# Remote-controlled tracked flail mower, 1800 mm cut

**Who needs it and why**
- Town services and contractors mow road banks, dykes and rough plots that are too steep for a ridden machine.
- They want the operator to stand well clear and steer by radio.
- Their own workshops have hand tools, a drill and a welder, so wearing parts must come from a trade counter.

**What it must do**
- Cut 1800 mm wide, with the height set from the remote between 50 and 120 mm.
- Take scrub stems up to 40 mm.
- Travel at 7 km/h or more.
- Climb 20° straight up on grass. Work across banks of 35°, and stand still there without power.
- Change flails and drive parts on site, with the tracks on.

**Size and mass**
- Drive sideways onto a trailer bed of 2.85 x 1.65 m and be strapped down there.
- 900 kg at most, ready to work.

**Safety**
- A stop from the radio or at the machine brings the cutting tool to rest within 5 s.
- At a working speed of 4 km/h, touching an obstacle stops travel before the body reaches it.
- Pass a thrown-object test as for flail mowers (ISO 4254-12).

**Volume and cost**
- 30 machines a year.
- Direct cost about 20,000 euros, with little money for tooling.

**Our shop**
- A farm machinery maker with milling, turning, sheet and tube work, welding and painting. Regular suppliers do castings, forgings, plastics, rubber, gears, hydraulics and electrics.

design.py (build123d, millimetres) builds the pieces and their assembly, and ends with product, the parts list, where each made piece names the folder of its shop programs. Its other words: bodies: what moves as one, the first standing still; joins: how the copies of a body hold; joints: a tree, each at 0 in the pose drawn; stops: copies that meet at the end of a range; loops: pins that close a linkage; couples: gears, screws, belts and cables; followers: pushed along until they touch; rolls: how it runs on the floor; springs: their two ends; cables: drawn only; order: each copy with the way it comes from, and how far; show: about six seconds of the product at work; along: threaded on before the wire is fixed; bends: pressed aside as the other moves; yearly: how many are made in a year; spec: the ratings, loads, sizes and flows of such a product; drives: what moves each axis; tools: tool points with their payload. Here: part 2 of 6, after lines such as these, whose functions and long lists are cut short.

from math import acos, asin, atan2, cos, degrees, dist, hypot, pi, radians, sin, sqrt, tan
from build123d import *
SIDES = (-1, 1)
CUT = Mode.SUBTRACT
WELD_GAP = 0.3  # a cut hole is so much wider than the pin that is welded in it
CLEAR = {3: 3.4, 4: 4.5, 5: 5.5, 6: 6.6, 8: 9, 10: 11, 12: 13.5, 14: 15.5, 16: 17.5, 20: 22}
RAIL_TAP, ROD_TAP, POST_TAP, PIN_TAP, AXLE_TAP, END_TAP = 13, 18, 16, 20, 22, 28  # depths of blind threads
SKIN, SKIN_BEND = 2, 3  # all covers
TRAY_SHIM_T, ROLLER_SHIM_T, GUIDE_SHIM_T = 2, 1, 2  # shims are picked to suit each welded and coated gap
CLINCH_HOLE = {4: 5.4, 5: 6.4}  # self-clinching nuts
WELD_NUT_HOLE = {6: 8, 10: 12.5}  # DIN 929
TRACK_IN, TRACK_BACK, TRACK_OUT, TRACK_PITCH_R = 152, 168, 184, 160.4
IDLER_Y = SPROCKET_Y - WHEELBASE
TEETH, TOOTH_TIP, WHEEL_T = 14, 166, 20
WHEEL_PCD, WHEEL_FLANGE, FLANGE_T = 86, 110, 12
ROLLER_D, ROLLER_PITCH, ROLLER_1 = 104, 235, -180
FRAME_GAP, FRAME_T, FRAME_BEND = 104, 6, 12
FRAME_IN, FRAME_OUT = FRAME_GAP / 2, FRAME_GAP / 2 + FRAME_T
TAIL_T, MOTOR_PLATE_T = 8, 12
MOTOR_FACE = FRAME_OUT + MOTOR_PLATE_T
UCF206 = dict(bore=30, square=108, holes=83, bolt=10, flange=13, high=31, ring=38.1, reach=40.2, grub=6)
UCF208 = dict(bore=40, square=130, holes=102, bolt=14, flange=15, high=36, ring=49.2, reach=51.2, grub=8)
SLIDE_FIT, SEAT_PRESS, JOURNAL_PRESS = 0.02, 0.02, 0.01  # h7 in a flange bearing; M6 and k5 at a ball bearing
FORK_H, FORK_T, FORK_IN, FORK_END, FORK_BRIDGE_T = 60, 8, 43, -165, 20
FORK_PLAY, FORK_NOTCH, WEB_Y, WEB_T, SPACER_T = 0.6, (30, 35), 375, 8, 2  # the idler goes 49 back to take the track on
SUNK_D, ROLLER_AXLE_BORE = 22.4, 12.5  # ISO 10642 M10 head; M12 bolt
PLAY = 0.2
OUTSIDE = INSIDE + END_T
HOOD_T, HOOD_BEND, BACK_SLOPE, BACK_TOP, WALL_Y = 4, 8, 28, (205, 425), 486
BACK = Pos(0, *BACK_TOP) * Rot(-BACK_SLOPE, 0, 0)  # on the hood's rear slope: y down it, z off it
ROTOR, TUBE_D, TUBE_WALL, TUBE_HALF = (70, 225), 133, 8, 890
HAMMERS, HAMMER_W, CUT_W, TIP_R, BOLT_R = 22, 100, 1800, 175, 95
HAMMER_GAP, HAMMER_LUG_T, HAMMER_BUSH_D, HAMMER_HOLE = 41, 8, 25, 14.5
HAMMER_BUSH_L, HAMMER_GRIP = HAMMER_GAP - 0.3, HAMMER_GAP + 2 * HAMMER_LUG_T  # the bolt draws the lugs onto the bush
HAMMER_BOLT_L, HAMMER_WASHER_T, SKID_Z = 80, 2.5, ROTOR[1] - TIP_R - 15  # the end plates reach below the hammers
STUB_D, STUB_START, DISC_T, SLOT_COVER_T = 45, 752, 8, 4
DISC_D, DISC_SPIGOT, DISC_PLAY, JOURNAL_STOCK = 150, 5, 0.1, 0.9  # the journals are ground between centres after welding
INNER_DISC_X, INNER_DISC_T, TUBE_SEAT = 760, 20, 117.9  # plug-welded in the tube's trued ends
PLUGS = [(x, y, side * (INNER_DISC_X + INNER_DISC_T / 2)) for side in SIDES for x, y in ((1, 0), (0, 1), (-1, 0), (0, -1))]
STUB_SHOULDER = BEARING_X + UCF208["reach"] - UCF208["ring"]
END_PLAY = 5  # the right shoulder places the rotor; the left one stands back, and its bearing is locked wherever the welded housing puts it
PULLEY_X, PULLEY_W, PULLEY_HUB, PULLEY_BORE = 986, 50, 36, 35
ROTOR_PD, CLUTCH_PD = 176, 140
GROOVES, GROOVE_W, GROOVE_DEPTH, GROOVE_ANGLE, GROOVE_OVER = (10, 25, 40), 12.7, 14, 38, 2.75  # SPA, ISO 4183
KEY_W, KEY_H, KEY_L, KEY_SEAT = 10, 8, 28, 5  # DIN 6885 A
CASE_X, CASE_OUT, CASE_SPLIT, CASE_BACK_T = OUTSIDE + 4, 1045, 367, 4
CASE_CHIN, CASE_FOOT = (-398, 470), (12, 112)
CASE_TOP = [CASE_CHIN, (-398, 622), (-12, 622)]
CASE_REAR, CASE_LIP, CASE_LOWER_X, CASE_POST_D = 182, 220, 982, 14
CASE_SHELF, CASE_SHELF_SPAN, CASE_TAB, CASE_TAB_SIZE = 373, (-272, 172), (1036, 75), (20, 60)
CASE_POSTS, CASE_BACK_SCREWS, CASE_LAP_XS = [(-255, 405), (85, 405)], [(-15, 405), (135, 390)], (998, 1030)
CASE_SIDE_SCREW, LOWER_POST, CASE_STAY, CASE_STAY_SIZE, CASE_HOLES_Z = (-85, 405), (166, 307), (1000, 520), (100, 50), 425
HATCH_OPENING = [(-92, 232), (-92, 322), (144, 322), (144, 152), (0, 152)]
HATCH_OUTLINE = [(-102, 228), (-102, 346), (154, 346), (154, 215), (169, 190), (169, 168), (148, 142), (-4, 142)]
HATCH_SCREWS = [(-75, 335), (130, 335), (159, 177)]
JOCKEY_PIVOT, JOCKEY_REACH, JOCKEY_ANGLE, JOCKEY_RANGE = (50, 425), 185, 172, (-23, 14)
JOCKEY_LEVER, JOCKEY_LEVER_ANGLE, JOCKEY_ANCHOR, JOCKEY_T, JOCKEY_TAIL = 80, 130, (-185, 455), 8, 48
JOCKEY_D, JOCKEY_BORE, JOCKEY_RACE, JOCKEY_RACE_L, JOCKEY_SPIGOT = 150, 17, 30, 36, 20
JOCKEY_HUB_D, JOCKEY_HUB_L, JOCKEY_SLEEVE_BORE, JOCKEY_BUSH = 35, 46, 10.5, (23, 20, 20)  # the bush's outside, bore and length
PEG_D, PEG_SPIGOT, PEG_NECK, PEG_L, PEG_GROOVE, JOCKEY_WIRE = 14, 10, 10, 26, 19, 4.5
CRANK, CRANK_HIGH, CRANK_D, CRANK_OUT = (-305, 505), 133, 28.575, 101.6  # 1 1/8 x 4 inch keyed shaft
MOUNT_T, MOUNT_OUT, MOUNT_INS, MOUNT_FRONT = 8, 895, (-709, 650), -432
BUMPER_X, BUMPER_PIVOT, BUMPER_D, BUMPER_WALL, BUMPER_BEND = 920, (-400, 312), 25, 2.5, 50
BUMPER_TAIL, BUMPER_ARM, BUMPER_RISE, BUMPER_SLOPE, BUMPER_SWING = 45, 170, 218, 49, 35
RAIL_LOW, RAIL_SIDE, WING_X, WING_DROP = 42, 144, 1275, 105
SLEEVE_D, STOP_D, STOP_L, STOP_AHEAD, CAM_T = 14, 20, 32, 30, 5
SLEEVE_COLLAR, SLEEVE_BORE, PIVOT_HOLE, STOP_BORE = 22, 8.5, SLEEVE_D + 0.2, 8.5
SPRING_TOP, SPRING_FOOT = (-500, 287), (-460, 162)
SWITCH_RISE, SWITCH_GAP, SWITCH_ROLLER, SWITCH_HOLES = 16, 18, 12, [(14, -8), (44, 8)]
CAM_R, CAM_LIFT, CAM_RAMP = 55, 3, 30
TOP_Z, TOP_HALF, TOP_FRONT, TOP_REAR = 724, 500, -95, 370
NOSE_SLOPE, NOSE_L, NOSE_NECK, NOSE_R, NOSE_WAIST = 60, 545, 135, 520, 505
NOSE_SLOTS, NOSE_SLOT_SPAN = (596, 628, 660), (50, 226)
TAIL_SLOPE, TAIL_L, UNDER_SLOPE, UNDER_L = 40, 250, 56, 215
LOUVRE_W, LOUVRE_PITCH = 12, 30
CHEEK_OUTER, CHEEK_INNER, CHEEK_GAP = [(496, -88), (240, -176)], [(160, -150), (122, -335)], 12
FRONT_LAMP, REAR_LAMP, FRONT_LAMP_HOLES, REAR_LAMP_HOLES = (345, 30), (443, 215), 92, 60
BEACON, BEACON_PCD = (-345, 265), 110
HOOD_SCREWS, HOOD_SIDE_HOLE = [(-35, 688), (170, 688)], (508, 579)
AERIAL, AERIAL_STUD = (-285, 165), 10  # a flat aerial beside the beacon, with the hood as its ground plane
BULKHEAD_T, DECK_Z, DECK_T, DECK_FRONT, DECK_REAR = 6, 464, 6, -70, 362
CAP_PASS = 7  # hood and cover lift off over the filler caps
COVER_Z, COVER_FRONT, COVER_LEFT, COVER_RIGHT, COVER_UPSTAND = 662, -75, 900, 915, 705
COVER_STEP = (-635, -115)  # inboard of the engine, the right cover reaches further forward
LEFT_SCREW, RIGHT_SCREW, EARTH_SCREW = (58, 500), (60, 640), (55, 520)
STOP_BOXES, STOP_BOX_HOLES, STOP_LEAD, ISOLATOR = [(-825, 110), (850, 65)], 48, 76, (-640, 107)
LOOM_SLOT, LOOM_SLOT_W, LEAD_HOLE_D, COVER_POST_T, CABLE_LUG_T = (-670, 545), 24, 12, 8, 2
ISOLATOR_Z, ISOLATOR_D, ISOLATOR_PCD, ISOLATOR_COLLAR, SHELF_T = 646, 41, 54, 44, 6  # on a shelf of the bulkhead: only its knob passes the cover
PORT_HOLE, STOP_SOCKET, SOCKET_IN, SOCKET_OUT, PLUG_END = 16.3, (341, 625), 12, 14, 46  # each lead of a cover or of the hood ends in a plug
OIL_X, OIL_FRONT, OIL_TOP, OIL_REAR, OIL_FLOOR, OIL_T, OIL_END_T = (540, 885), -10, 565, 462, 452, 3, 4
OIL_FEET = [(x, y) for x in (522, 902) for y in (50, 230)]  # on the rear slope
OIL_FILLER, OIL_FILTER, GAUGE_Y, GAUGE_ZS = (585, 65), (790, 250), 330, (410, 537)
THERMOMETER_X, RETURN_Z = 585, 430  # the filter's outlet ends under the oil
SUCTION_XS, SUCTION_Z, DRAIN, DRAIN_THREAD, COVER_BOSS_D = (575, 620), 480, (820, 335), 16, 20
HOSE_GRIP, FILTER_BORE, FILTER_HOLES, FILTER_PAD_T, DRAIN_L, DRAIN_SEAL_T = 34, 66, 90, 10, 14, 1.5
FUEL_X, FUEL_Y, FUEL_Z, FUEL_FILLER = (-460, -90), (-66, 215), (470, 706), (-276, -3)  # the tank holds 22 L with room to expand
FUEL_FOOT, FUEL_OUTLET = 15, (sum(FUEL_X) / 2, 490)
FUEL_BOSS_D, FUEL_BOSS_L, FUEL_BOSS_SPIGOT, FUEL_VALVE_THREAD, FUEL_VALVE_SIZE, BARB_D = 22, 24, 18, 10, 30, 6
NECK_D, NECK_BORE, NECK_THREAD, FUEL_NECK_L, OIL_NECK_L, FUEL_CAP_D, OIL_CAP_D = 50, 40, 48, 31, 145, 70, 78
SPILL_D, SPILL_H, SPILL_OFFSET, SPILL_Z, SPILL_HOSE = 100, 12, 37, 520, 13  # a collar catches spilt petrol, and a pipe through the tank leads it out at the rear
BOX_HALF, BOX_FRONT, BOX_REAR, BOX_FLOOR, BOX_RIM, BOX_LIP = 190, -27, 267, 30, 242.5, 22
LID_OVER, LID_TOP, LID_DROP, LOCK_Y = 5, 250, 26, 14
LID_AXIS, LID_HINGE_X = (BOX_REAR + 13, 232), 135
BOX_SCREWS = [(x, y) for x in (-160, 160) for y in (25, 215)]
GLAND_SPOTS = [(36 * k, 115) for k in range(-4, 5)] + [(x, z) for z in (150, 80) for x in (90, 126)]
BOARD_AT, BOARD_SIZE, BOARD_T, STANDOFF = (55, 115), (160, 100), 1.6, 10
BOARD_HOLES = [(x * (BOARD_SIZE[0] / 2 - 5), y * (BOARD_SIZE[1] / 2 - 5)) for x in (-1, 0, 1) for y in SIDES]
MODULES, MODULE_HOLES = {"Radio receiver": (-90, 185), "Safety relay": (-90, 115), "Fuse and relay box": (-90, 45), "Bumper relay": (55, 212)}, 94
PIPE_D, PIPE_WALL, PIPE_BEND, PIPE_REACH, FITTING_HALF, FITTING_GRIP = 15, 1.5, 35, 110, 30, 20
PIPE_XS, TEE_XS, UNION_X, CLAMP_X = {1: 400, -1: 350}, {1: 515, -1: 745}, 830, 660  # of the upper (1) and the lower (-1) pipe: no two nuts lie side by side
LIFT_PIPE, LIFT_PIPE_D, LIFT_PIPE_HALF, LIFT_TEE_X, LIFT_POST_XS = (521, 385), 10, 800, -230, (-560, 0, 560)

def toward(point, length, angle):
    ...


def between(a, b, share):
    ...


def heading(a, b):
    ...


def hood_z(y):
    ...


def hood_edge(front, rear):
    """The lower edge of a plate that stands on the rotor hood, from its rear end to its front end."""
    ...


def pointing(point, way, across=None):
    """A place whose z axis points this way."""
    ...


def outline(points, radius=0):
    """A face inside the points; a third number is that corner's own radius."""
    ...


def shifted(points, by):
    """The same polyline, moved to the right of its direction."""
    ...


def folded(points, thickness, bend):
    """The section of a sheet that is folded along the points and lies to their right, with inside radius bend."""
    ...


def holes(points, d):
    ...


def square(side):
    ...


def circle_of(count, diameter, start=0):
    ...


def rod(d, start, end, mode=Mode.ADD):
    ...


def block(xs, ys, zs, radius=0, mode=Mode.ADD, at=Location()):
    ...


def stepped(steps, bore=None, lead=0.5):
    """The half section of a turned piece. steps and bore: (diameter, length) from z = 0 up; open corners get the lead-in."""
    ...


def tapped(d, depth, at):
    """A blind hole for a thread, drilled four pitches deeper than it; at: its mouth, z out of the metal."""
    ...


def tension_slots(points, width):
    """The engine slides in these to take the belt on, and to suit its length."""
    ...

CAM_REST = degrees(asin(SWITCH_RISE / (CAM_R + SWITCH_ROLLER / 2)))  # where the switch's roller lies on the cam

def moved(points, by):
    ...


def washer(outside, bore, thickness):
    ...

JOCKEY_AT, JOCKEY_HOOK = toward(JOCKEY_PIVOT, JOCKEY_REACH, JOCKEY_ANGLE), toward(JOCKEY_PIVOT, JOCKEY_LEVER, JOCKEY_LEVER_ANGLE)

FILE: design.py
def make_fork_cheek():
    length = FORK_END - IDLER_Y
    with BuildPart() as cheek:
        with BuildSketch(Plane.YZ):
            add(outline([(-FORK_H / 2, -FORK_H / 2, 25), (-FORK_H / 2, FORK_H / 2, 25), (length, FORK_H / 2), (length, -FORK_H / 2)], 3))
        extrude(amount=FORK_T / 2, both=True)
        with Locations(pointing((FORK_T / 2, 0, 0), (1, 0, 0))):
            CounterSinkHole(CLEAR[10] / 2, SUNK_D / 2, counter_sink_angle=90)
    return cheek.part


def make_fork_bridge():
    with BuildPart() as bridge:
        with BuildSketch(Plane.XZ):
            RectangleRounded(2 * FORK_IN, FORK_H - 12, 3)
        extrude(amount=FORK_BRIDGE_T / 2, both=True)
    return bridge.part


def make_sprocket():
    pitch, foot, tip = 360 / TEETH, degrees(15 / TRACK_IN), degrees(7 / TOOTH_TIP)
    tooth = outline([toward((0, 0), r, a) for r, a in ((TRACK_IN - 8, -foot * 1.35), (TOOTH_TIP, -tip), (TOOTH_TIP, tip), (TRACK_IN - 8, foot * 1.35))], 4)
    with BuildPart() as wheel:
        with BuildSketch():
            Circle(TRACK_IN)
            with PolarLocations(0, TEETH):
                add(tooth)
            Circle((50 + WELD_GAP) / 2, mode=CUT)
            holes(circle_of(4, WHEEL_PCD, 45), CLEAR[10])
            holes(circle_of(TEETH // 2, 196, pitch / 2), 54)
        extrude(amount=WHEEL_T / 2, both=True)
    return wheel.part


HUB_START, HUB_END, HUB_BORE, HUB_KEY = -48, 27, 25, (8, 15.8)  # DIN 6885 keyway for the motor's shaft


def make_sprocket_hub():
    steps = [(50, -HUB_START - WHEEL_T / 2 - FLANGE_T), (WHEEL_FLANGE, FLANGE_T), (50, HUB_END + WHEEL_T / 2)]
    with BuildPart() as hub:
        revolve(stepped(steps, [(HUB_BORE, HUB_END - HUB_START)]), Axis.Z)
        block((0, HUB_KEY[1]), (-HUB_KEY[0] / 2, HUB_KEY[0] / 2), (0, HUB_END - HUB_START), mode=CUT)
        with Locations(*circle_of(4, WHEEL_PCD, 45)):
            Hole(10 / 2)
    return hub.part


# The stub slides into the hub; one screw into the motor's shaft draws stub, hub and spacer against the shaft's collar
STUB_SPIGOT, STUB_BORE, STUB_RECESS, STUB_SCREW_L = 35, 10, (15, 9), 130
STUB_END = FRAME_OUT + TAIL_T + UCF206["reach"] + 1
SHAFT_COLLAR, SHAFT_END, SHAFT_TAP = 10, 55, 20  # from the motor's flange


def make_sprocket_stub():
    steps = [(HUB_BORE - SLIDE_FIT, STUB_SPIGOT), (UCF206["bore"] - SLIDE_FIT, STUB_END - HUB_END)]
    with BuildPart() as stub:
        revolve(stepped(steps, [(STUB_BORE, STUB_SPIGOT + STUB_END - HUB_END - STUB_RECESS[1]), STUB_RECESS], 0.3), Axis.Z)
    return stub.part


def make_hub_spacer():
    with BuildPart() as spacer:
        with BuildSketch():
            Circle(50 / 2)
            Circle((HUB_BORE + WELD_GAP) / 2, mode=CUT)
            Rectangle(HUB_KEY[1] + 0.5, HUB_KEY[0] + 1, align=(Align.MIN, Align.CENTER), mode=CUT)
        extrude(amount=HUB_START + MOTOR_FACE - SHAFT_COLLAR)
    return spacer.part


IDLER_HUB_D, IDLER_HUB_L, B6205, B6204 = 66, 2 * (FORK_IN - SPACER_T), (25, 52, 15, 33.6), (20, 47, 14, 28.6)  # bore, outside, width, inner ring


def make_idler():
    with BuildPart() as wheel:
        with BuildSketch():
            Circle(TRACK_IN)
            Circle((IDLER_HUB_D + WELD_GAP) / 2, mode=CUT)
            holes(circle_of(4, WHEEL_PCD, 45), CLEAR[10])
            holes(circle_of(6, 204), 56)
        extrude(amount=WHEEL_T / 2, both=True)
    return wheel.part


def bearing_seats(bearing, length):
    _, outside, width, _ = bearing
    return [(outside - SEAT_PRESS, width), (outside - 6, length - 2 * width), (outside - SEAT_PRESS, width)]


def axle_steps(bearing, length, span):
    bore, _, width, ring = bearing
    journal = (span - length) / 2 + width
    return [(bore + JOURNAL_PRESS, journal), (round(ring / 2) * 2 - 2, span - 2 * journal), (bore + JOURNAL_PRESS, journal)]


def make_idler_hub():
    steps = [(IDLER_HUB_D, (IDLER_HUB_L - WHEEL_T) / 2 - FLANGE_T), (WHEEL_FLANGE, FLANGE_T), (IDLER_HUB_D, (IDLER_HUB_L + WHEEL_T) / 2)]
    with BuildPart() as hub:
        revolve(stepped(steps, bearing_seats(B6205, IDLER_HUB_L)), Axis.Z)
        with Locations(*circle_of(4, WHEEL_PCD, 45)):
            Hole(10 / 2)
    return hub.part


def make_idler_axle():
    with BuildPart() as axle:
        revolve(stepped(axle_steps(B6205, IDLER_HUB_L, 2 * FORK_IN)), Axis.Z)
        tapped(10, AXLE_TAP, Rot(180, 0, 0))
        tapped(10, AXLE_TAP, Pos(0, 0, 2 * FORK_IN))
    return axle.part


def make_idler_spacer():
    return washer(32, B6205[0] + 0.3, SPACER_T)


ROLLER_SPAN = FRAME_GAP - 2 * ROLLER_SHIM_T
ROLLER_L, ROLLER_RIM, ROLLER_WAIST = ROLLER_SPAN - 2 * SPACER_T, 19, 49


def make_roller():
    steps = [(ROLLER_D, ROLLER_RIM), (ROLLER_WAIST, ROLLER_L - 2 * ROLLER_RIM), (ROLLER_D, ROLLER_RIM)]
    with BuildPart() as roller:
        revolve(stepped(steps, bearing_seats(B6204, ROLLER_L), 1), Axis.Z)
    return roller.part


def make_roller_axle():
    with BuildPart() as axle:
        revolve(stepped(axle_steps(B6204, ROLLER_L, ROLLER_SPAN), [(ROLLER_AXLE_BORE, ROLLER_SPAN)]), Axis.Z)
    return axle.part


# ---------------------------------------------------------------- rotor

def make_rotor_tube():
    with BuildPart() as tube:
        Cylinder(TUBE_D / 2, 2 * TUBE_HALF)
        Hole(TUBE_D / 2 - TUBE_WALL)
        for side in SIDES:
            rod(TUBE_SEAT, (0, 0, side * (INNER_DISC_X - 2)), (0, 0, side * TUBE_HALF), CUT)
        for x, y, z in PLUGS:
            rod(INNER_DISC_T, (0, 0, z), (x * TUBE_D, y * TUBE_D, z), CUT)
    return tube.part


def make_rotor_end_disc():  # its spigot centres it in the tube, and its rim keeps grass off the bearing
    with BuildPart() as disc:
        revolve(stepped([(TUBE_SEAT - DISC_PLAY, DISC_SPIGOT), (DISC_D, DISC_T)], [(STUB_D + DISC_PLAY, DISC_SPIGOT + DISC_T)]), Axis.Z)
    return disc.part


def make_rotor_inner_disc():
    with BuildPart() as disc:
        revolve(stepped([(TUBE_SEAT - DISC_PLAY, INNER_DISC_T)], [(STUB_D + DISC_PLAY, INNER_DISC_T)]), Axis.Z)
    return disc.part


def journal(d, length):  # with a relief for the grinding wheel at its shoulder
    return [(d - 0.6, 3), (d, length - 3)]


KEY_MID, PULLEY_SEAT = PULLEY_X + PULLEY_HUB / 2, PULLEY_BORE - 0.04


def keyed_stub(shoulder):
    """Past its bearing, the right stub carries the pulley and the left one the brake."""
    steps = [(STUB_D, shoulder - STUB_START), *journal(UCF208["bore"] - SLIDE_FIT, PULLEY_X - shoulder), *journal(PULLEY_SEAT, PULLEY_HUB - 0.5)]
    with BuildPart() as stub:
        revolve(stepped(steps), Axis.Z)
        with BuildSketch(Plane((PULLEY_BORE / 2 - KEY_SEAT, 0, KEY_MID - STUB_START), x_dir=(0, 0, 1), z_dir=(1, 0, 0))):
            SlotOverall(KEY_L, KEY_W)
        extrude(amount=KEY_H, mode=CUT)
        tapped(12, END_TAP, Pos(0, 0, sum(length for _, length in steps)))
    return stub.part


def make_drive_stub():
    return keyed_stub(STUB_SHOULDER)


def make_rotor_stub():
    return keyed_stub(STUB_SHOULDER - END_PLAY)


def make_hammer_lug():
    with BuildPart() as lug:
        with BuildSketch():
            add(outline([(50, -34), (BOLT_R + 18, -15, 17), (BOLT_R + 18, 15, 17), (50, 34)]))
            Circle(TUBE_D / 2, mode=CUT)
            holes([(BOLT_R, 0)], HAMMER_HOLE)
        extrude(amount=HAMMER_LUG_T / 2, both=True)
    return lug.part


def make_hammer_bush():
    with BuildPart() as bush:
        revolve(stepped([(HAMMER_BUSH_D, HAMMER_BUSH_L)], [(HAMMER_HOLE, HAMMER_BUSH_L)]), Axis.Z)
    return bush.part


def make_slot_cover():
    half = UCF208["square"] / 2
    with BuildPart() as cover:
        with BuildSketch(Plane.YZ):
            add(outline([(-half, half), (half, half), (half, -half), (40, SKID_Z + 2 - ROTOR[1]), (-40, SKID_Z + 2 - ROTOR[1]), (-half, -half)], 10))
            Circle((STUB_D + 3) / 2, mode=CUT)
            holes(square(UCF208["holes"]), CLEAR[14])
        extrude(amount=SLOT_COVER_T / 2, both=True)
    return cover.part


def groove(pitch_d, z, depth=GROOVE_DEPTH, over=0):
    """The section of one SPA groove, as (radius, z) points."""
    top, lean = pitch_d / 2 + GROOVE_OVER, tan(radians(GROOVE_ANGLE / 2))
    return [(top + over, z - GROOVE_W / 2 - over * lean), (top - depth, z - GROOVE_W / 2 + depth * lean),
            (top - depth, z + GROOVE_W / 2 - depth * lean), (top + over, z + GROOVE_W / 2 + over * lean)]


PULLEY_KEYWAY = PULLEY_BORE / 2 + 3.3


def make_rotor_pulley():
    with BuildPart() as pulley:
        revolve(stepped([(ROTOR_PD + 2 * GROOVE_OVER, PULLEY_W)], [(PULLEY_BORE, PULLEY_HUB), (130, PULLEY_W - PULLEY_HUB)]), Axis.Z)
        for z in GROOVES:
            revolve(Plane.XZ * outline(groove(ROTOR_PD, z, over=1)), Axis.Z, mode=CUT)
        block((0, PULLEY_KEYWAY), (-KEY_W / 2, KEY_W / 2), (0, PULLEY_HUB), mode=CUT)
    return pulley.part


def on_chin(z):
    """The point at this height on the belt case's sloping front."""
    return between(CASE_CHIN, CASE_FOOT, (CASE_CHIN[1] - z) / (CASE_CHIN[1] - CASE_FOOT[1]))


def upper_case():
    return [on_chin(CASE_SPLIT), *CASE_TOP, (CASE_REAR, CASE_SPLIT + SKIN)]


def lower_case():
    chin = [p[:2] for p in shifted([CASE_FOOT, on_chin(402)], -SKIN)]
    return [(CASE_REAR, CASE_SPLIT - SKIN), (CASE_REAR, 170), (135, chin[0][1]), *chin]


def case_lap_screws(z=388):
    return [Pos(-x, *on_chin(z)) * Rot(heading(CASE_FOOT, CASE_CHIN), 0, 0) for x in CASE_LAP_XS]


def case_lip_screws():
    return [Pos(-x, CASE_LIP - 12, CASE_SPLIT) for x in CASE_LAP_XS]


def case_tab_screw():
    return Pos(-CASE_TAB[0], CASE_TAB[1], lower_case()[2][1] + SKIN) * Rot(180, 0, 0)


def case_stay_screw():
    top, foot = upper_case()[-2:]
    return Pos(-CASE_STAY[0], *between(top, foot, (top[1] - CASE_STAY[1]) / (top[1] - foot[1]))) * Rot(heading(top, foot), 0, 0)


def make_case_stay():
    (length, width), root = CASE_STAY_SIZE, CASE_STAY[0] - OUTSIDE
    with BuildPart() as stay:
        with BuildSketch():
            add(outline([(root, -width / 2), (root, width / 2), (root - length, width / 2, 20), (root - length, -width / 2, 20)]))
            SlotCenterToCenter(20, CLEAR[5], mode=CUT)
        extrude(amount=SKIN)
    return stay.part


def make_case_hatch():
    with BuildPart() as hatch:
        with BuildSketch(Plane.YZ.offset(-CASE_LOWER_X)):
            add(outline(HATCH_OUTLINE, 8))
            holes([ROTOR], 64)
            holes(HATCH_SCREWS, CLEAR[4])
        extrude(amount=-SKIN)
    return hatch.part


def make_case_floor():  # shuts the belt case toward the end plate
    _, *lower, chin = lower_case()
    (front, rear), crease, low = CASE_SHELF_SPAN, CASE_SHELF - SKIN - SKIN_BEND, CASE_SPLIT - 5
    nose = between(lower[-1], chin, (low - lower[-1][1]) / (chin[1] - lower[-1][1]))
    shelf = [(-CASE_LOWER_X, crease - 1), (-CASE_LOWER_X, CASE_SHELF), (-CASE_X, CASE_SHELF)]
    with BuildPart() as floor:
        with BuildSketch(Plane.YZ.offset(-CASE_LOWER_X)):
            add(outline([nose, (front, low), (front, crease), (rear, crease), (rear, low), (CASE_REAR, low), *[(*p, SKIN + SKIN_BEND) for p in lower]]))
            add(outline(HATCH_OPENING, 10), mode=CUT)
            holes(HATCH_SCREWS, CLINCH_HOLE[4])
            holes([LOWER_POST], 8.3)
        extrude(amount=SKIN)
        extrude(Plane.XZ.offset(-rear) * folded(shelf, SKIN, SKIN_BEND), rear - front)
    return floor.part


def make_case_back():
    with BuildPart() as plate:
        with BuildSketch(Plane.YZ.offset(-OUTSIDE)):
            add(outline(upper_case(), SKIN + SKIN_BEND))
            tension_slots([CRANK], 60)
            holes(CASE_BACK_SCREWS, CLEAR[8])
            holes(CASE_POSTS, 8.3)
            holes([JOCKEY_PIVOT], CLEAR[10])
            holes([JOCKEY_ANCHOR], PEG_SPIGOT + WELD_GAP)
        extrude(amount=-CASE_BACK_T)
    return plate.part


def case_post(sheet, length):
    with BuildPart() as post:
        revolve(stepped([(8, sheet), (CASE_POST_D, length)]), Axis.Z)
        tapped(6, POST_TAP, Pos(0, 0, sheet + length))
    return post.part


def make_case_post():
    return case_post(CASE_BACK_T, CASE_OUT - SKIN - CASE_X)


def make_lower_post():
    return case_post(SKIN, CASE_OUT - CASE_LOWER_X)


def make_case_band():
    with BuildPart() as band:
        section = folded([*upper_case(), (CASE_LIP, CASE_SPLIT + SKIN)], SKIN, SKIN_BEND)
        extrude(Plane.YZ.offset(-CASE_X) * section, SKIN + CASE_X - CASE_OUT)
        with Locations(*case_lap_screws(), case_stay_screw()):
            Cylinder(CLINCH_HOLE[5] / 2, 3 * SKIN, mode=CUT)
        with Locations(*case_lap_screws(CASE_HOLES_Z)):
            Cylinder(CLEAR[6] / 2, 3 * SKIN, mode=CUT)
        with Locations(*case_lip_screws()):
            Cylinder(CLEAR[5] / 2, 3 * SKIN, mode=CUT)
    return band.part


def make_case_side():
    with BuildPart() as plate:
        with BuildSketch(Plane.YZ.offset(-CASE_OUT)):
            add(outline(upper_case(), SKIN + SKIN_BEND))
            holes(CASE_POSTS, CLEAR[6])
            holes([CASE_SIDE_SCREW], CLINCH_HOLE[5])
        extrude(amount=SKIN)
    return plate.part


def make_lower_band():
    with BuildPart() as band:
        section = folded([(CASE_LIP, CASE_SPLIT - SKIN), *lower_case()], SKIN, SKIN_BEND)
        extrude(Plane.YZ.offset(-CASE_LOWER_X) * section, CASE_LOWER_X - CASE_OUT)
        with Locations(*case_lap_screws(), case_tab_screw()):
            Cylinder(CLEAR[5] / 2, 3 * SKIN, mode=CUT)
        with Locations(*case_lip_screws()):
            Cylinder(CLINCH_HOLE[5] / 2, 3 * SKIN, mode=CUT)
    return band.part


def make_lower_side():
    """Its tab lies on the band; unscrewed, it lifts out between the case and the track."""
    (reach, width), seat, face = CASE_TAB_SIZE, case_tab_screw().position.Z, -CASE_OUT - SKIN
    with BuildPart() as plate:
        with BuildSketch(Plane.YZ.offset(-CASE_OUT)):
            add(outline([*lower_case(), (-300, 430, 12), (132, 430, 12)], SKIN + SKIN_BEND))
            holes([*CASE_POSTS, LOWER_POST], CLEAR[6])
            holes([CASE_SIDE_SCREW], CLEAR[5])
            with Locations((CASE_TAB[1], seat)):
                Rectangle(width + 8, 16, mode=CUT)
        extrude(amount=-SKIN)
        extrude(Plane.XZ.offset(-CASE_TAB[1]) * folded([(face + reach, seat), (face, seat), (face, seat + 9)], SKIN, SKIN_BEND), width / 2, both=True)
        with Locations(case_tab_screw()):
            Cylinder(CLINCH_HOLE[5] / 2, 3 * SKIN, mode=CUT)
    return plate.part


JOCKEY_HUB_X = CASE_X + PLAY
JOCKEY_OUT, JOCKEY_SLEEVE_L = JOCKEY_HUB_X + JOCKEY_HUB_L, JOCKEY_HUB_L + 2 * PLAY


def make_jockey_arm():
    """The two fingers of its tail meet the belt case's rear post at the ends of its swing."""
    post, beside = heading(JOCKEY_PIVOT, CASE_POSTS[1]), degrees(asin(CASE_POST_D / 2 / dist(JOCKEY_PIVOT, CASE_POSTS[1])))
    upper, lower = post + beside - JOCKEY_RANGE[0], post - beside - JOCKEY_RANGE[1]
    tail = [(28, upper), (JOCKEY_TAIL, upper), (JOCKEY_TAIL, upper + 25), (JOCKEY_LEVER + 24, JOCKEY_LEVER_ANGLE - 9), (JOCKEY_LEVER + 24, JOCKEY_LEVER_ANGLE + 9),
            (JOCKEY_REACH + 22, JOCKEY_ANGLE - 6), (JOCKEY_REACH + 22, JOCKEY_ANGLE + 6), (32, JOCKEY_ANGLE + 80), (JOCKEY_TAIL, lower - 22), (JOCKEY_TAIL, lower), (28, lower)]
    with BuildPart() as arm:
        with BuildSketch(Plane.YZ):
            add(outline([toward(JOCKEY_PIVOT, *at) for at in tail], 4))
            holes([JOCKEY_PIVOT], JOCKEY_HUB_D + WELD_GAP)
            holes([JOCKEY_AT], JOCKEY_SPIGOT + WELD_GAP)
            holes([JOCKEY_HOOK], PEG_SPIGOT + WELD_GAP)
        extrude(amount=JOCKEY_T / 2, both=True)
    return arm.part


def make_jockey_hub():
    with BuildPart() as hub:
        revolve(stepped([(JOCKEY_HUB_D, JOCKEY_HUB_L)], [(JOCKEY_BUSH[0], JOCKEY_HUB_L)], 1), Axis.Z)
    return hub.part


def make_jockey_sleeve():
    with BuildPart() as sleeve:
        revolve(stepped([(JOCKEY_BUSH[1] - 0.08, JOCKEY_SLEEVE_L)], [(JOCKEY_SLEEVE_BORE, JOCKEY_SLEEVE_L)]), Axis.Z)
    return sleeve.part


def make_jockey_axle():
    steps = [(JOCKEY_SPIGOT, JOCKEY_T), (25, PULLEY_X - JOCKEY_OUT), (JOCKEY_BORE - 0.04, JOCKEY_RACE_L - 0.5)]
    with BuildPart() as axle:
        revolve(stepped(steps), Axis.Z)
        tapped(8, PIN_TAP, Pos(0, 0, sum(length for _, length in steps)))
    return axle.part


def make_spring_peg():
    with BuildPart() as peg:
        revolve(stepped([(PEG_SPIGOT, CASE_BACK_T), (PEG_D, PEG_GROOVE - 3), (PEG_NECK, 6), (PEG_D, PEG_L - PEG_GROOVE - 3)]), Axis.Z)
    return peg.part


# ---------------------------------------------------------------- bumper

BUMPER_KNEE = (BUMPER_PIVOT[0] - BUMPER_ARM, BUMPER_PIVOT[1])
BUMPER_PLANE = Pos(0, *BUMPER_KNEE) * Rot(180 - BUMPER_SLOPE, 0, 0)  # y runs up the two rising legs


def bent_tube(points, d, wall, bend):
    """A tube along a polyline in space, with one bend radius."""
    with BuildPart() as tube:
        with BuildLine() as line:
            FilletPolyline(*points, radius=bend)
        with BuildSketch(Plane(points[0], z_dir=Vector(points[1]) - Vector(points[0]))):
            Circle(d / 2)
            Circle(d / 2 - wall, mode=CUT)
        sweep(path=line.line)
    return tube.part


# Hoop and arms are butt-welded where the lower rail meets them
HOOP_POINTS = [(-BUMPER_X, RAIL_LOW, 0), (-BUMPER_X, BUMPER_RISE, 0), (BUMPER_X, BUMPER_RISE, 0), (BUMPER_X, RAIL_LOW, 0)]

ARM_POINTS = [(0, BUMPER_PIVOT[0] + BUMPER_TAIL, BUMPER_PIVOT[1]), (0, *BUMPER_KNEE), (0, *toward(BUMPER_KNEE, RAIL_LOW, 180 - BUMPER_SLOPE))]


def make_bumper_hoop():
    return bent_tube(HOOP_POINTS, BUMPER_D, BUMPER_WALL, BUMPER_BEND)


def make_bumper_arm():
    with BuildPart() as arm:
        add(bent_tube(ARM_POINTS, BUMPER_D, BUMPER_WALL, BUMPER_BEND))
        rod(PIVOT_HOLE, (-BUMPER_D, *BUMPER_PIVOT), (BUMPER_D, *BUMPER_PIVOT), CUT)
    return arm.part


COPE = 5  # a coped end stops so far short of the hoop's centre line


def make_bumper_rail():
    with BuildPart() as rail:
        rod(BUMPER_D, (COPE - BUMPER_X, 0, 0), (BUMPER_X - COPE, 0, 0))
        rod(BUMPER_D - 2 * BUMPER_WALL, (-BUMPER_X, 0, 0), (BUMPER_X, 0, 0), CUT)
        for side in SIDES:
            rod(BUMPER_D, (side * BUMPER_X, -BUMPER_D, 0), (side * BUMPER_X, BUMPER_D, 0), CUT)
    return rail.part


WING_POINTS = [(COPE, 0, 0), (WING_X - BUMPER_X, 0, 0), (WING_X - BUMPER_X, -WING_DROP, 0)]


def make_bumper_wing():
    with BuildPart() as wing:
        add(bent_tube(WING_POINTS, BUMPER_D, BUMPER_WALL, BUMPER_BEND))
        rod(BUMPER_D, (0, -BUMPER_D, 0), (0, BUMPER_D, 0), CUT)
    return wing.part


def make_spring_tab():
    under = BUMPER_PIVOT[1] - BUMPER_D / 2 - SPRING_TOP[1]
    with BuildPart() as tab:
        with BuildSketch(Plane.YZ):
            add(outline([(-16, under), (16, under), (9, -7, 6), (-9, -7, 6)]))
            holes([(0, 2)], 8)
        extrude(amount=2, both=True)
    return tab.part


def make_tube_cap():
    with BuildPart() as cap:
        with BuildSketch():
            Circle(BUMPER_D / 2)
        extrude(amount=SKIN)
    return cap.part


def make_bumper_cam():
    """It stands on the left arm's cap, about the pivot, and its finger curves round the upper stop."""
    root, half, outer = BUMPER_TAIL + SKIN, BUMPER_D / 2, CAM_R + CAM_LIFT
    foot = CAM_REST + degrees(SWITCH_ROLLER / 2 * tan(radians(CAM_RAMP / 2)) / CAM_R)
    crest, tip = foot + degrees(CAM_LIFT / tan(radians(CAM_RAMP)) / outer), CAM_REST + BUMPER_SWING + 5
    heel, inner = -degrees(asin(half / CAM_R)), hypot(root, half)
    at = lambda radius, angle: toward((0, 0), radius, angle)
    with BuildPart() as cam:
        with BuildSketch(Plane.YZ):
            with BuildLine():
                Polyline((root, half), (root, -half), at(CAM_R, heel))
                RadiusArc(at(CAM_R, heel), at(CAM_R, foot), -CAM_R)
                Line(at(CAM_R, foot), at(outer, crest))
                RadiusArc(at(outer, crest), at(outer, tip), -outer)
                Line(at(outer, tip), at(inner, tip))
                RadiusArc(at(inner, tip), (root, half), inner)
            make_face()
        extrude(amount=CAM_T / 2, both=True)
    return cam.part


SLEEVE_L = BUMPER_X + BUMPER_D / 2 + PLAY - MOUNT_OUT


def make_bumper_sleeve():
    with BuildPart() as sleeve:
        revolve(stepped([(SLEEVE_COLLAR, SLEEVE_L - BUMPER_D - 2 * PLAY), (SLEEVE_D, BUMPER_D + 2 * PLAY)], [(SLEEVE_BORE, SLEEVE_L)], 0.3), Axis.Z)
    return sleeve.part


def make_bumper_stop():
    with BuildPart() as sleeve:
        revolve(stepped([(STOP_D, STOP_L)], [(STOP_BORE, STOP_L)]), Axis.Z)
    return sleeve.part


# ---------------------------------------------------------------- covers

NOSE_END = toward((TOP_FRONT, TOP_Z), NOSE_L, 180 + NOSE_SLOPE)
TAIL_END = toward((TOP_REAR, TOP_Z), TAIL_L, -TAIL_SLOPE)
TOP_LINE = [NOSE_END, (TOP_FRONT, TOP_Z), (TOP_REAR, TOP_Z), TAIL_END, toward(TAIL_END, UNDER_L, 180 + UNDER_SLOPE)]
# The hood's four faces, with z out of the sheet and y along it: rearward, but on UNDER forward and down
NOSE = Pos(0, TOP_FRONT, TOP_Z) * Rot(NOSE_SLOPE, 0, 0)
TOP = Pos(0, 0, TOP_Z)
TAIL = Pos(0, TOP_REAR, TOP_Z) * Rot(-TAIL_SLOPE, 0, 0)
UNDER = Pos(0, *TAIL_END) * Rot(180 + UNDER_SLOPE, 0, 0)


def louvres(count, start, end):
    with Locations((0, (start + end) / 2)), GridLocations(LOUVRE_PITCH, 1, count, 1):
        SlotOverall(end - start, LOUVRE_W, rotation=90)


def lamp_holes(x, y, spacing):
    with Locations(*[(side * x, y) for side in SIDES]):
        with Locations(*circle_of(2, spacing)):
            Circle(CLEAR[4] / 2)
        Circle(6)


def make_centre_hood():
    centre = NOSE_NECK + NOSE_R
    with BuildPart() as hood:
        extrude(Plane.YZ * folded(TOP_LINE, SKIN, SKIN_BEND), TOP_HALF, both=True)
        with BuildSketch(Plane(NOSE)):
            for side in SIDES:
                with Locations((side * centre, -NOSE_WAIST)):
                    Circle(NOSE_R)
                neck = [(NOSE_NECK, -NOSE_WAIST), (NOSE_NECK, -NOSE_L, 25), (NOSE_NECK - 40, -NOSE_L), (NOSE_NECK - 40, -NOSE_L - 5), (centre, -NOSE_L - 5), (centre, -NOSE_WAIST)]
                add(outline([(side * x, *rest) for x, *rest in neck]))
                for radius in NOSE_SLOTS:
                    spots = [(side * (centre - sqrt(radius**2 - (NOSE_WAIST - s) ** 2)), -s) for s in (NOSE_SLOT_SPAN[0], sum(NOSE_SLOT_SPAN) / 2, NOSE_SLOT_SPAN[1])]
                    SlotArc(Edge.make_three_point_arc(*spots), LOUVRE_W - 1)
            lamp_holes(FRONT_LAMP[0], -FRONT_LAMP[1], FRONT_LAMP_HOLES)
            add(outline([(-centre, 0), (centre, 0), (centre, 30), (-centre, 30)]), mode=CUT)
        extrude(amount=SKIN + 0.5, both=True, mode=CUT)
        with BuildSketch(Plane(TOP)):
            louvres(11, 15, 282)
            with Locations(FUEL_FILLER):
                Circle((FUEL_CAP_D + CAP_PASS) / 2)
            with Locations(AERIAL):
                Circle(12.5 / 2)
            with Locations(BEACON):
                Circle(11)
                with Locations(*circle_of(3, BEACON_PCD, 90)):
                    Circle(CLEAR[4] / 2)
        extrude(amount=-SKIN, mode=CUT)
        with BuildSketch(Plane(TAIL)):
            louvres(15, 42, 198)
            lamp_holes(*REAR_LAMP, REAR_LAMP_HOLES)
        extrude(amount=-SKIN, mode=CUT)
        with BuildSketch(Plane(UNDER)):
            louvres(11, 28, 165)
            for side in SIDES:
                edge = [(TOP_HALF + 1, 22), (TOP_HALF, 22), (300, 48, 160), (185, UNDER_L), (185, UNDER_L + 1), (TOP_HALF + 1, UNDER_L + 1)]
                add(outline([(side * x, *rest) for x, *rest in edge]))
        extrude(amount=-SKIN, mode=CUT)
    return hood.part


def make_hood_side():
    _, _, crest, corner, _ = shifted(TOP_LINE, SKIN)
    low = toward(corner, 30, 180 + UNDER_SLOPE)
    with BuildPart() as plate:
        with BuildSketch(Plane.YZ):
            add(outline([(TOP_FRONT + 10, crest[1]), crest[:2], corner[:2], low, (350, 650, 30), (TOP_FRONT + 10, 650)], SKIN_BEND + 0.5))
            holes(HOOD_SCREWS, CLEAR[6])
            holes([HOOD_SIDE_HOLE], 10)
        extrude(amount=SKIN / 2, both=True)
    return plate.part


CHEEK_FLANGE, CHEEK_FLANGE_SPAN = 20, (130, 275)


def nose_cheek(ends, rear=0, window=False):
    """An upright plate under the nose, between two points of the plan; x runs along it. rear: the side to which its welding flange is folded."""
    length = dist(*ends)
    facing = abs(ends[1][0] - ends[0][0]) / length
    lean, drop = SKIN / 2 * facing, 3 * abs(rear)
    along = lambda y: length * (y - ends[0][1]) / (ends[1][1] - ends[0][1])
    ceiling = lambda y: TOP_Z + (y - lean - TOP_FRONT) * tan(radians(NOSE_SLOPE)) - SKIN / cos(radians(NOSE_SLOPE))
    start = min(ends[0][1], TOP_FRONT + lean - 1)
    crease = [(along(y), ceiling(y)) for y in (start, ends[1][1])]
    top = [(x, z - drop) for x, z in [(0, crease[0][1])] * (start < ends[0][1]) + crease]
    foot = [(along(y), z + CHEEK_GAP, *r) for y, z, *r in hood_edge(ends[1][1], ends[0][1])[::-1]]
    with BuildPart() as cheek:
        with BuildSketch(Plane.XZ):
            add(outline(top + [(*foot[0], 15), *foot[1:]]))
            # Open at its foot, so that the hood lifts off over the pump's hoses
            if window:
                add(outline([(25, 300, 0), (205, 300, 0), (205, 560), (25, 560)], 20), mode=CUT)
        extrude(amount=SKIN / 2, both=True)
        if rear:
            knee, fold = (-rear * SKIN / 2, 0), degrees(acos(facing * sin(radians(NOSE_SLOPE))))
            section = folded([(knee[0], -2 * drop), knee, toward(knee, CHEEK_FLANGE, 90 - rear * fold)][::rear], SKIN, SKIN_BEND)
            edge = Pos(crease[0][0], 0, crease[0][1]) * Rot(0, -heading(*crease), 0)
            extrude(edge * (Plane.YZ.offset(CHEEK_FLANGE_SPAN[0]) * section), CHEEK_FLANGE_SPAN[1] - CHEEK_FLANGE_SPAN[0])
    return cheek.part


def make_right_nose_cheek():
    return nose_cheek(CHEEK_OUTER, rear=1)


def make_left_nose_cheek():
    return nose_cheek(CHEEK_OUTER, rear=-1, window=True)


def make_neck_cheek():
    return nose_cheek(CHEEK_INNER)


COVER_ROOT = TOP_HALF + SKIN + SKIN_BEND
LEFT_LINE = [(COVER_FRONT, 592), (COVER_FRONT, COVER_Z), (360, COVER_Z), (432, 602), (425, 576)]
RIGHT_LINE = [(COVER_FRONT, 470), (COVER_FRONT, COVER_Z), (205, COVER_Z), (205, 640)]


def upstand(side):
    """A side cover's inner edge, folded up against the centre hood."""
    line = [(side * TOP_HALF, COVER_UPSTAND), (side * TOP_HALF, COVER_Z - SKIN), (side * (COVER_ROOT + 1), COVER_Z - SKIN)]
    extrude(Plane.XZ.offset(-195) * folded(line[::-side], SKIN, SKIN_BEND), 195 - COVER_FRONT - 10)
    for at in HOOD_SCREWS:
        rod(CLEAR[6], (side * TOP_HALF, *at), (side * COVER_ROOT, *at), CUT)


def stop_box_holes(at):
    with Locations(at):
        with Locations(*circle_of(2, STOP_BOX_HOLES)):
            Circle(CLEAR[4] / 2)
        with Locations((0, STOP_LEAD)):
            Circle(LEAD_HOLE_D / 2)


def make_left_cover():
    with BuildPart() as cover:
        extrude(Plane.YZ.offset(COVER_ROOT) * folded(LEFT_LINE, SKIN, SKIN_BEND), COVER_LEFT - COVER_ROOT)
        upstand(1)
        with BuildSketch(Plane.XY.offset(COVER_Z)):
            with Locations((755, 228)), GridLocations(1, 25, 1, 7):
                SlotOverall(225, LOUVRE_W, rotation=12)
            with Locations(OIL_FILLER):
                Circle((OIL_CAP_D + CAP_PASS) / 2)
            stop_box_holes(STOP_BOXES[1])
        extrude(amount=-SKIN, mode=CUT)
    return cover.part


def cover_side(line, skirt, screw):
    with BuildPart() as plate:
        with BuildSketch(Plane.YZ):
            add(outline([p[:2] for p in shifted(line, SKIN)] + skirt, SKIN_BEND + 0.5))
            holes([screw], CLEAR[6])
        extrude(amount=SKIN / 2, both=True)
    return plate.part


def make_left_cover_side():
    return cover_side(LEFT_LINE, [(175, 562, 40), (85, 478, 20), (30, 478, 20)], LEFT_SCREW)


def make_right_cover():
    with BuildPart() as cover:
        extrude(Plane.YZ.offset(COVER_STEP[0]) * folded(RIGHT_LINE, SKIN, SKIN_BEND), -COVER_STEP[0] - COVER_RIGHT)
        forward = [(COVER_STEP[1], z) for _, z in RIGHT_LINE[:2]] + RIGHT_LINE[2:]
        extrude(Plane.YZ.offset(-COVER_ROOT) * folded(forward, SKIN, SKIN_BEND), COVER_STEP[0] + COVER_ROOT)
        block((COVER_STEP[0] - 2 * SKIN, COVER_STEP[0]), (COVER_FRONT, COVER_FRONT + 10), (RIGHT_LINE[0][1], COVER_Z), mode=CUT)
        upstand(-1)
        with BuildSketch(Plane.XY.offset(COVER_Z)):
            stop_box_holes(STOP_BOXES[0])
            with Locations(ISOLATOR):
                Circle(ISOLATOR_COLLAR / 2 + 3)
        extrude(amount=-SKIN, mode=CUT)
        # Open at its foot, so that the cover lifts off the engine's loom
        with BuildSketch(Plane.XZ.offset(-COVER_FRONT)):
            with Locations((LOOM_SLOT[0], RIGHT_LINE[0][1])):
                SlotCenterToCenter(2 * (LOOM_SLOT[1] - RIGHT_LINE[0][1]), LOOM_SLOT_W, rotation=90)
        extrude(amount=-SKIN, mode=CUT)
    return cover.part


def make_right_cover_side():
    return cover_side([(COVER_FRONT, 620)] + RIGHT_LINE[1:], [(138, 548, 15), (15, 548, 15)], RIGHT_SCREW)


# ---------------------------------------------------------------- tanks

OIL_KNEE = (BACK_TOP[0] - (OIL_FLOOR - BACK_TOP[1]) / tan(radians(BACK_SLOPE)), OIL_FLOOR)
OIL_BASE = [(OIL_REAR + 3, hood_z(OIL_REAR + 3)), OIL_KNEE, (OIL_FRONT - 8, OIL_FLOOR)]
OIL_SHELL = [(OIL_FRONT, OIL_FLOOR + OIL_T), (OIL_FRONT, OIL_TOP), (393, OIL_TOP), (OIL_REAR, 484),
             (OIL_REAR, hood_z(OIL_REAR - OIL_T) + OIL_T / cos(radians(BACK_SLOPE)))]
NECK_SPIGOT, DRAIN_D = 46, 28

# The pick-up pipes end midway between each tank's ends. On a 40 degree side slope they stay covered down to 6 L of oil and 5 L of petrol
SUCTION_PIPE, SUCTION_KNEE = dict(d=22, wall=1.5, bend=55), (140, SUCTION_Z)
SUCTION_POINTS = [(0, OIL_FRONT - HOSE_GRIP, SUCTION_Z), (0, *SUCTION_KNEE), ((sum(OIL_X) - sum(SUCTION_XS)) / 2, *toward(SUCTION_KNEE, 250, -BACK_SLOPE))]
FUEL_PIPE, FUEL_KNEE = dict(d=8, wall=1, bend=24), (50, FUEL_OUTLET[1])
FUEL_POINTS = [(0, FUEL_Y[0] - 4, FUEL_OUTLET[1]), (0, *FUEL_KNEE), (0, *toward(FUEL_KNEE, 26, -30))]
SPILL_AT = (FUEL_FILLER[0], FUEL_FILLER[1] + SPILL_OFFSET)
SPILL_POINTS = [(*SPILL_AT, FUEL_Z[1] + SKIN), (*SPILL_AT, SPILL_Z), (SPILL_AT[0], FUEL_Y[1] + HOSE_GRIP, SPILL_Z)]
THERMOMETER = Pos(THERMOMETER_X, *between(*OIL_SHELL[2:4], 0.5)) * Rot(heading(*OIL_SHELL[2:4]), 0, 0)


def make_oil_tank_floor():
    with BuildPart() as floor:
        extrude(Plane.YZ.offset(OIL_FEET[0][0] - 12) * folded(OIL_BASE, OIL_T, OIL_T), OIL_FEET[-1][0] - OIL_FEET[0][0] + 23)
        with Locations(*[BACK * Pos(*at) for at in OIL_FEET]):
            Cylinder(CLEAR[8] / 2, 3 * OIL_T, mode=CUT)
    return floor.part


def make_oil_tank_shell():
    with BuildPart() as shell:
        extrude(Plane.YZ.offset(OIL_X[0] + OIL_END_T) * folded(OIL_SHELL, OIL_T, OIL_T), OIL_X[1] - OIL_X[0] - 2 * OIL_END_T)
        with BuildSketch(Plane.XY.offset(OIL_TOP)):
            with Locations(OIL_FILLER):
                Circle((NECK_SPIGOT + WELD_GAP) / 2)
            with Locations(OIL_FILTER):
                Circle(FILTER_BORE / 2)
        extrude(amount=-OIL_T, mode=CUT)
        for x in SUCTION_XS:
            rod(SUCTION_PIPE["d"] + WELD_GAP, (x, OIL_FRONT, SUCTION_Z), (x, OIL_FRONT + OIL_T, SUCTION_Z), CUT)
        rod(DRAIN_D - 4 + WELD_GAP, (DRAIN[0], OIL_REAR, DRAIN[1]), (DRAIN[0], OIL_REAR - OIL_T, DRAIN[1]), CUT)
        with Locations(THERMOMETER):
            Cylinder((DRAIN_D - 4 + WELD_GAP) / 2, 3 * OIL_T, mode=CUT)
    return shell.part


def oil_tank_end(gauge):
    knee = shifted(OIL_BASE, OIL_T)[1][:2]
    foot = (OIL_REAR, hood_z(OIL_REAR) + OIL_T / cos(radians(BACK_SLOPE)))
    with BuildPart() as plate:
        with BuildSketch(Plane.YZ):
            add(outline([(*OIL_SHELL[0], 0), *OIL_SHELL[1:-1], (*foot, 0), knee], 2 * OIL_T))
            if gauge:
                holes([(GAUGE_Y, z) for z in GAUGE_ZS], WELD_NUT_HOLE[10])
        extrude(amount=OIL_END_T / 2, both=True)
    return plate.part


def make_oil_tank_inner_end():
    return oil_tank_end(False)


def make_oil_tank_outer_end():
    return oil_tank_end(True)


def make_cover_boss():
    length = COVER_LEFT - SKIN - OIL_X[1]
    with BuildPart() as boss:
        revolve(stepped([(COVER_BOSS_D, length)], [(6, length)]), Axis.Z)
    return boss.part


def make_drain_boss():
    with BuildPart() as boss:
        revolve(stepped([(DRAIN_D - 4, OIL_T), (DRAIN_D, DRAIN_L)], [(DRAIN_THREAD, OIL_T + DRAIN_L)]), Axis.Z)
    return boss.part


NECK_THREAD_L = 12


def filler_neck(length, wall):
    steps = [(NECK_SPIGOT, wall), (NECK_D, length - NECK_THREAD_L - 4), (NECK_THREAD - 3, 4), (NECK_THREAD, NECK_THREAD_L)]
    with BuildPart() as neck:
        revolve(stepped(steps, [(NECK_BORE, length + wall)]), Axis.Z)
    return neck.part


def make_oil_neck():
    return filler_neck(OIL_NECK_L, OIL_T)


def make_fuel_neck():
    return filler_neck(FUEL_NECK_L, SKIN)


def make_suction_pipe():
    return bent_tube(SUCTION_POINTS, **SUCTION_PIPE)


def make_fuel_pipe():
    return bent_tube(FUEL_POINTS, **FUEL_PIPE)


def make_spill_pipe():
    return bent_tube(SPILL_POINTS, **FUEL_PIPE)


def make_spill_collar():
    return washer(SPILL_D, SPILL_D - 2 * SKIN, SPILL_H)


def make_filter_pad():  # the tank's top closes its screw holes
    with BuildPart() as pad:
        with BuildSketch():
            RectangleRounded(90, FILTER_HOLES + 26, 30)
            Circle(FILTER_BORE / 2, mode=CUT)
            holes(circle_of(2, FILTER_HOLES, 90), 6)
        extrude(amount=FILTER_PAD_T)
    return pad.part


def make_fuel_tub():
    line = [(FUEL_Y[1], FUEL_Z[1]), (FUEL_Y[1], FUEL_Z[0]), (FUEL_Y[0], FUEL_Z[0]), (FUEL_Y[0], FUEL_Z[1])]
    with BuildPart() as tub:
        extrude(Plane.YZ.offset(FUEL_X[0] + SKIN) * folded(line, SKIN, SKIN_BEND), FUEL_X[1] - FUEL_X[0] - 2 * SKIN)
        x, z = FUEL_OUTLET
        rod(FUEL_BOSS_SPIGOT + WELD_GAP, (x, FUEL_Y[0], z), (x, FUEL_Y[0] + SKIN, z), CUT)
        rod(FUEL_PIPE["d"] + WELD_GAP, SPILL_POINTS[1], SPILL_POINTS[2], CUT)
    return tub.part


FUEL_BOSS_BORE, FUEL_BOSS_TAP = FUEL_PIPE["d"] + 0.2, FUEL_VALVE_THREAD + 2


def make_fuel_boss():
    length = SKIN + FUEL_BOSS_L
    with BuildPart() as boss:
        revolve(stepped([(FUEL_BOSS_SPIGOT, SKIN), (FUEL_BOSS_D, FUEL_BOSS_L)]), Axis.Z)
        rod(FUEL_BOSS_BORE, (0, 0, 0), (0, 0, length), CUT)
        tapped(12, FUEL_BOSS_TAP, Pos(0, 0, length))
    return boss.part


def make_fuel_lid():
    with BuildPart() as lid:
        block((FUEL_X[0] + SKIN, FUEL_X[1] - SKIN), FUEL_Y, (0, SKIN))
        with Locations(FUEL_FILLER):
            Hole((NECK_SPIGOT + WELD_GAP) / 2)
        with Locations(SPILL_AT):
            Hole((FUEL_PIPE["d"] + WELD_GAP) / 2)
    return lid.part


def make_fuel_end():
    length = FUEL_Y[1] - FUEL_Y[0]
    with BuildPart() as end:
        extrude(Plane.XZ * folded([(FUEL_FOOT + 12, 0), (-SKIN, 0), (-SKIN, FUEL_Z[1] + 6 - DECK_Z)], SKIN, SKIN), length / 2 + 4, both=True)
        with Locations(*[(FUEL_FOOT, side * (length / 2 - 30)) for side in SIDES]):
            Cylinder(CLEAR[6] / 2, 3 * SKIN, mode=CUT)
    return end.part


# ---------------------------------------------------------------- cabinet

def module_screws():
    return [p for at in MODULES.values() for p in moved(circle_of(2, MODULE_HOLES), at)]


def lid_hinge_screws():
    return [(side * LID_HINGE_X + x, LID_AXIS[1] - 22) for side in SIDES for x in (-18, 18)]


BOX_LINE = [(BOX_REAR - BOX_LIP, BOX_RIM), (BOX_REAR, BOX_RIM), (BOX_REAR, BOX_FLOOR), (BOX_FRONT, BOX_FLOOR), (BOX_FRONT, BOX_RIM), (BOX_FRONT + BOX_LIP, BOX_RIM)]


def make_cabinet_shell():
    with BuildPart() as shell:
        extrude(Plane.YZ * folded(BOX_LINE, SKIN, SKIN_BEND), BOX_HALF - SKIN, both=True)
        with BuildSketch(Plane.XY.offset(BOX_FLOOR)):
            for points, d in ((BOX_SCREWS, CLEAR[6]), (module_screws(), CLINCH_HOLE[4]), (moved(BOARD_HOLES, BOARD_AT), 4.2)):
                with Locations(*points):
                    Circle(d / 2)
        extrude(amount=SKIN, mode=CUT)
        for x, z in GLAND_SPOTS:
            rod(PORT_HOLE, (x, BOX_FRONT, z), (x, BOX_FRONT + SKIN, z), CUT)
        for x, z in lid_hinge_screws():
            rod(CLINCH_HOLE[5], (x, BOX_REAR, z), (x, BOX_REAR - SKIN, z), CUT)
    return shell.part


BOX_MID, SIDE_LIP = (BOX_FRONT + BOX_REAR) / 2, 20
PLATE_SIZE, PLATE_AT, PLATE_RIM = (220, 100), (BOX_MID, 150), 24
PLATE_GASKET_T, PLATE_GAP = 2, 1.5  # squeezed 25%
PLATE_SCREWS = [(PLATE_AT[0] + u * y, PLATE_AT[1] + v * z) for y, z in ((98, 20), (42, 38)) for u in SIDES for v in SIDES]


def plate_window():
    add(Pos(*PLATE_AT) * outline([(u * (PLATE_SIZE[0] / 2 - PLATE_RIM), v * (PLATE_SIZE[1] / 2 - PLATE_RIM)) for u, v in ((-1, -1), (1, -1), (1, 1), (-1, 1))], 8), mode=CUT)


def make_cabinet_side():
    """The left wall; turned round, the right one. Its lip closes the rim between the shell's two."""
    span, root = BOX_REAR - BOX_MID - BOX_LIP, BOX_RIM - 2 * (SKIN + SKIN_BEND)
    with BuildPart() as plate:
        with BuildSketch(Plane.YZ):
            add(outline(BOX_LINE[1:-1], SKIN + SKIN_BEND))
            plate_window()
            holes(PLATE_SCREWS, CLINCH_HOLE[4])
            with Locations((BOX_MID, BOX_RIM)):
                Rectangle(2 * (span + SKIN), 2 * (BOX_RIM - root), mode=CUT)
        extrude(amount=SKIN / 2, both=True)
        lip = folded([(SKIN / 2 - SIDE_LIP, BOX_RIM), (SKIN / 2, BOX_RIM), (SKIN / 2, root)], SKIN, SKIN_BEND)
        extrude(Plane.XZ.offset(-BOX_MID) * lip, span, both=True)
    return plate.part


def make_blanking_plate():
    with BuildPart() as plate:
        with BuildSketch(Plane.YZ):
            with Locations(PLATE_AT):
                RectangleRounded(*PLATE_SIZE, 10)
            holes(PLATE_SCREWS, CLEAR[4])
        extrude(amount=SKIN / 2, both=True)
    return plate.part


def make_plate_gasket():
    with BuildPart() as gasket:
        with BuildSketch(Plane.YZ):
            with Locations(PLATE_AT):
                RectangleRounded(*PLATE_SIZE, 10)
            plate_window()
            holes(PLATE_SCREWS, CLEAR[4])
        extrude(amount=PLATE_GASKET_T / 2, both=True)
    return gasket.part


def make_cabinet_lid():
    half, front, rear, low = BOX_HALF + LID_OVER, BOX_FRONT - LID_OVER, BOX_REAR + LID_OVER, LID_TOP - LID_DROP
    inset = SKIN + SKIN
    with BuildPart() as lid:
        extrude(Plane.YZ * folded([(front, low), (front, LID_TOP), (rear, LID_TOP), (rear, low)], SKIN, SKIN), half - inset, both=True)
        extrude(Plane.XZ.offset(inset - rear) * folded([(-half, low), (-half, LID_TOP), (half, LID_TOP), (half, low)], SKIN, SKIN), rear - front - 2 * inset)
        with Locations(*[(side * (half - inset), y, LID_TOP) for side in SIDES for y in (front + inset, rear - inset)]):
            Box(inset * 2 + 1, inset * 2 + 1, 2 * LID_DROP + 1, mode=CUT)
        with Locations((0, LOCK_Y, LID_TOP)):
            Cylinder(22.3 / 2, 3 * SKIN, mode=CUT)
    return lid.part


GASKET_T, GASKET_INSETS = 8, (7, 17)  # soft EPDM sponge, 14 kPa at 25%; on the flat of the rim, the locked lid squeezes it to 5.5


def make_lid_gasket():
    with BuildPart() as gasket:
        with BuildSketch():
            with Locations((0, BOX_MID)):
                for inset, radius, mode in zip(GASKET_INSETS, (15, 3), (Mode.ADD, CUT)):
                    RectangleRounded(2 * (BOX_HALF - inset), BOX_REAR - BOX_FRONT - 2 * inset, radius, mode=mode)
        extrude(amount=GASKET_T)
    return gasket.part


TONGUE_HALF, RAMP_DROP, RAMP_ANGLE = 16, 6, 23
TONGUE_T, TONGUE_Z, TONGUE_L, TONGUE_WASHER_T, LOCK_SQUARE = 8, BOX_RIM - SKIN, 28, 1.2, 8


def tongue_blank():
    with BuildPart() as blank:
        with BuildSketch():
            add(outline([(-10, -TONGUE_HALF), (TONGUE_L, -TONGUE_HALF), (TONGUE_L, TONGUE_HALF), (-10, TONGUE_HALF)], 8))
            Rectangle(LOCK_SQUARE + 0.3, LOCK_SQUARE + 0.3, mode=CUT)
        extrude(amount=-TONGUE_T)
    return blank.part


def make_lock_tongue():
    with BuildPart() as tongue:
        add(tongue_blank())
        # A ramp along each edge draws the lid down onto its gasket
        for side in SIDES:
            ramp = [(side * TONGUE_HALF, -RAMP_DROP), (side * TONGUE_HALF, 0), (side * (TONGUE_HALF - RAMP_DROP / tan(radians(RAMP_ANGLE))), 0)]
            extrude(Plane.YZ * outline(ramp), TONGUE_L, both=True, mode=CUT)
    return tongue.part


def make_valve_board():
    with BuildPart() as board:
        with BuildSketch():
            Rectangle(*BOARD_SIZE)
            holes(BOARD_HOLES, 3.2)
        extrude(amount=BOARD_T)
    return board.part


# ---------------------------------------------------------------- pipes

ELBOW_POINTS, LONG_ELBOW_POINTS = [[(TEE_XS[k] - FITTING_HALF + FITTING_GRIP, 0, 0), (PIPE_XS[k], 0, 0), (PIPE_XS[k], -PIPE_REACH, 0)] for k in (1, -1)]
PIPE_L, BYPASS_SPAN = UNION_X - TEE_XS[1] - 2 * (FITTING_HALF - FITTING_GRIP), TEE_XS[-1] - TEE_XS[1]
LIFT_PIPE_LS = [LIFT_PIPE_HALF - side * LIFT_TEE_X - 2 * (FITTING_HALF - FITTING_GRIP) for side in SIDES]


def make_pipe_elbow():
    return bent_tube(ELBOW_POINTS, PIPE_D, PIPE_WALL, PIPE_BEND)


def make_long_elbow():
    return bent_tube(LONG_ELBOW_POINTS, PIPE_D, PIPE_WALL, PIPE_BEND)


def make_motor_pipe():
    return washer(PIPE_D, PIPE_D - 2 * PIPE_WALL, PIPE_L)


def make_right_lift_pipe():
    return washer(LIFT_PIPE_D, LIFT_PIPE_D - 2 * PIPE_WALL, LIFT_PIPE_LS[0])


def make_left_lift_pipe():
    return washer(LIFT_PIPE_D, LIFT_PIPE_D - 2 * PIPE_WALL, LIFT_PIPE_LS[1])


# ---------------------------------------------------------------- bought: fasteners and bearings

HEX = {4: (7, 2.8, 3.2), 6: (10, 4, 5.2), 8: (13, 5.3, 6.8), 10: (16, 6.4, 8.4), 12: (18, 7.5, 10.8), 14: (21, 8.8, 12.8), 16: (24, 10, 14.8), 20: (30, 12.5, 18)}  # flats, head, nut
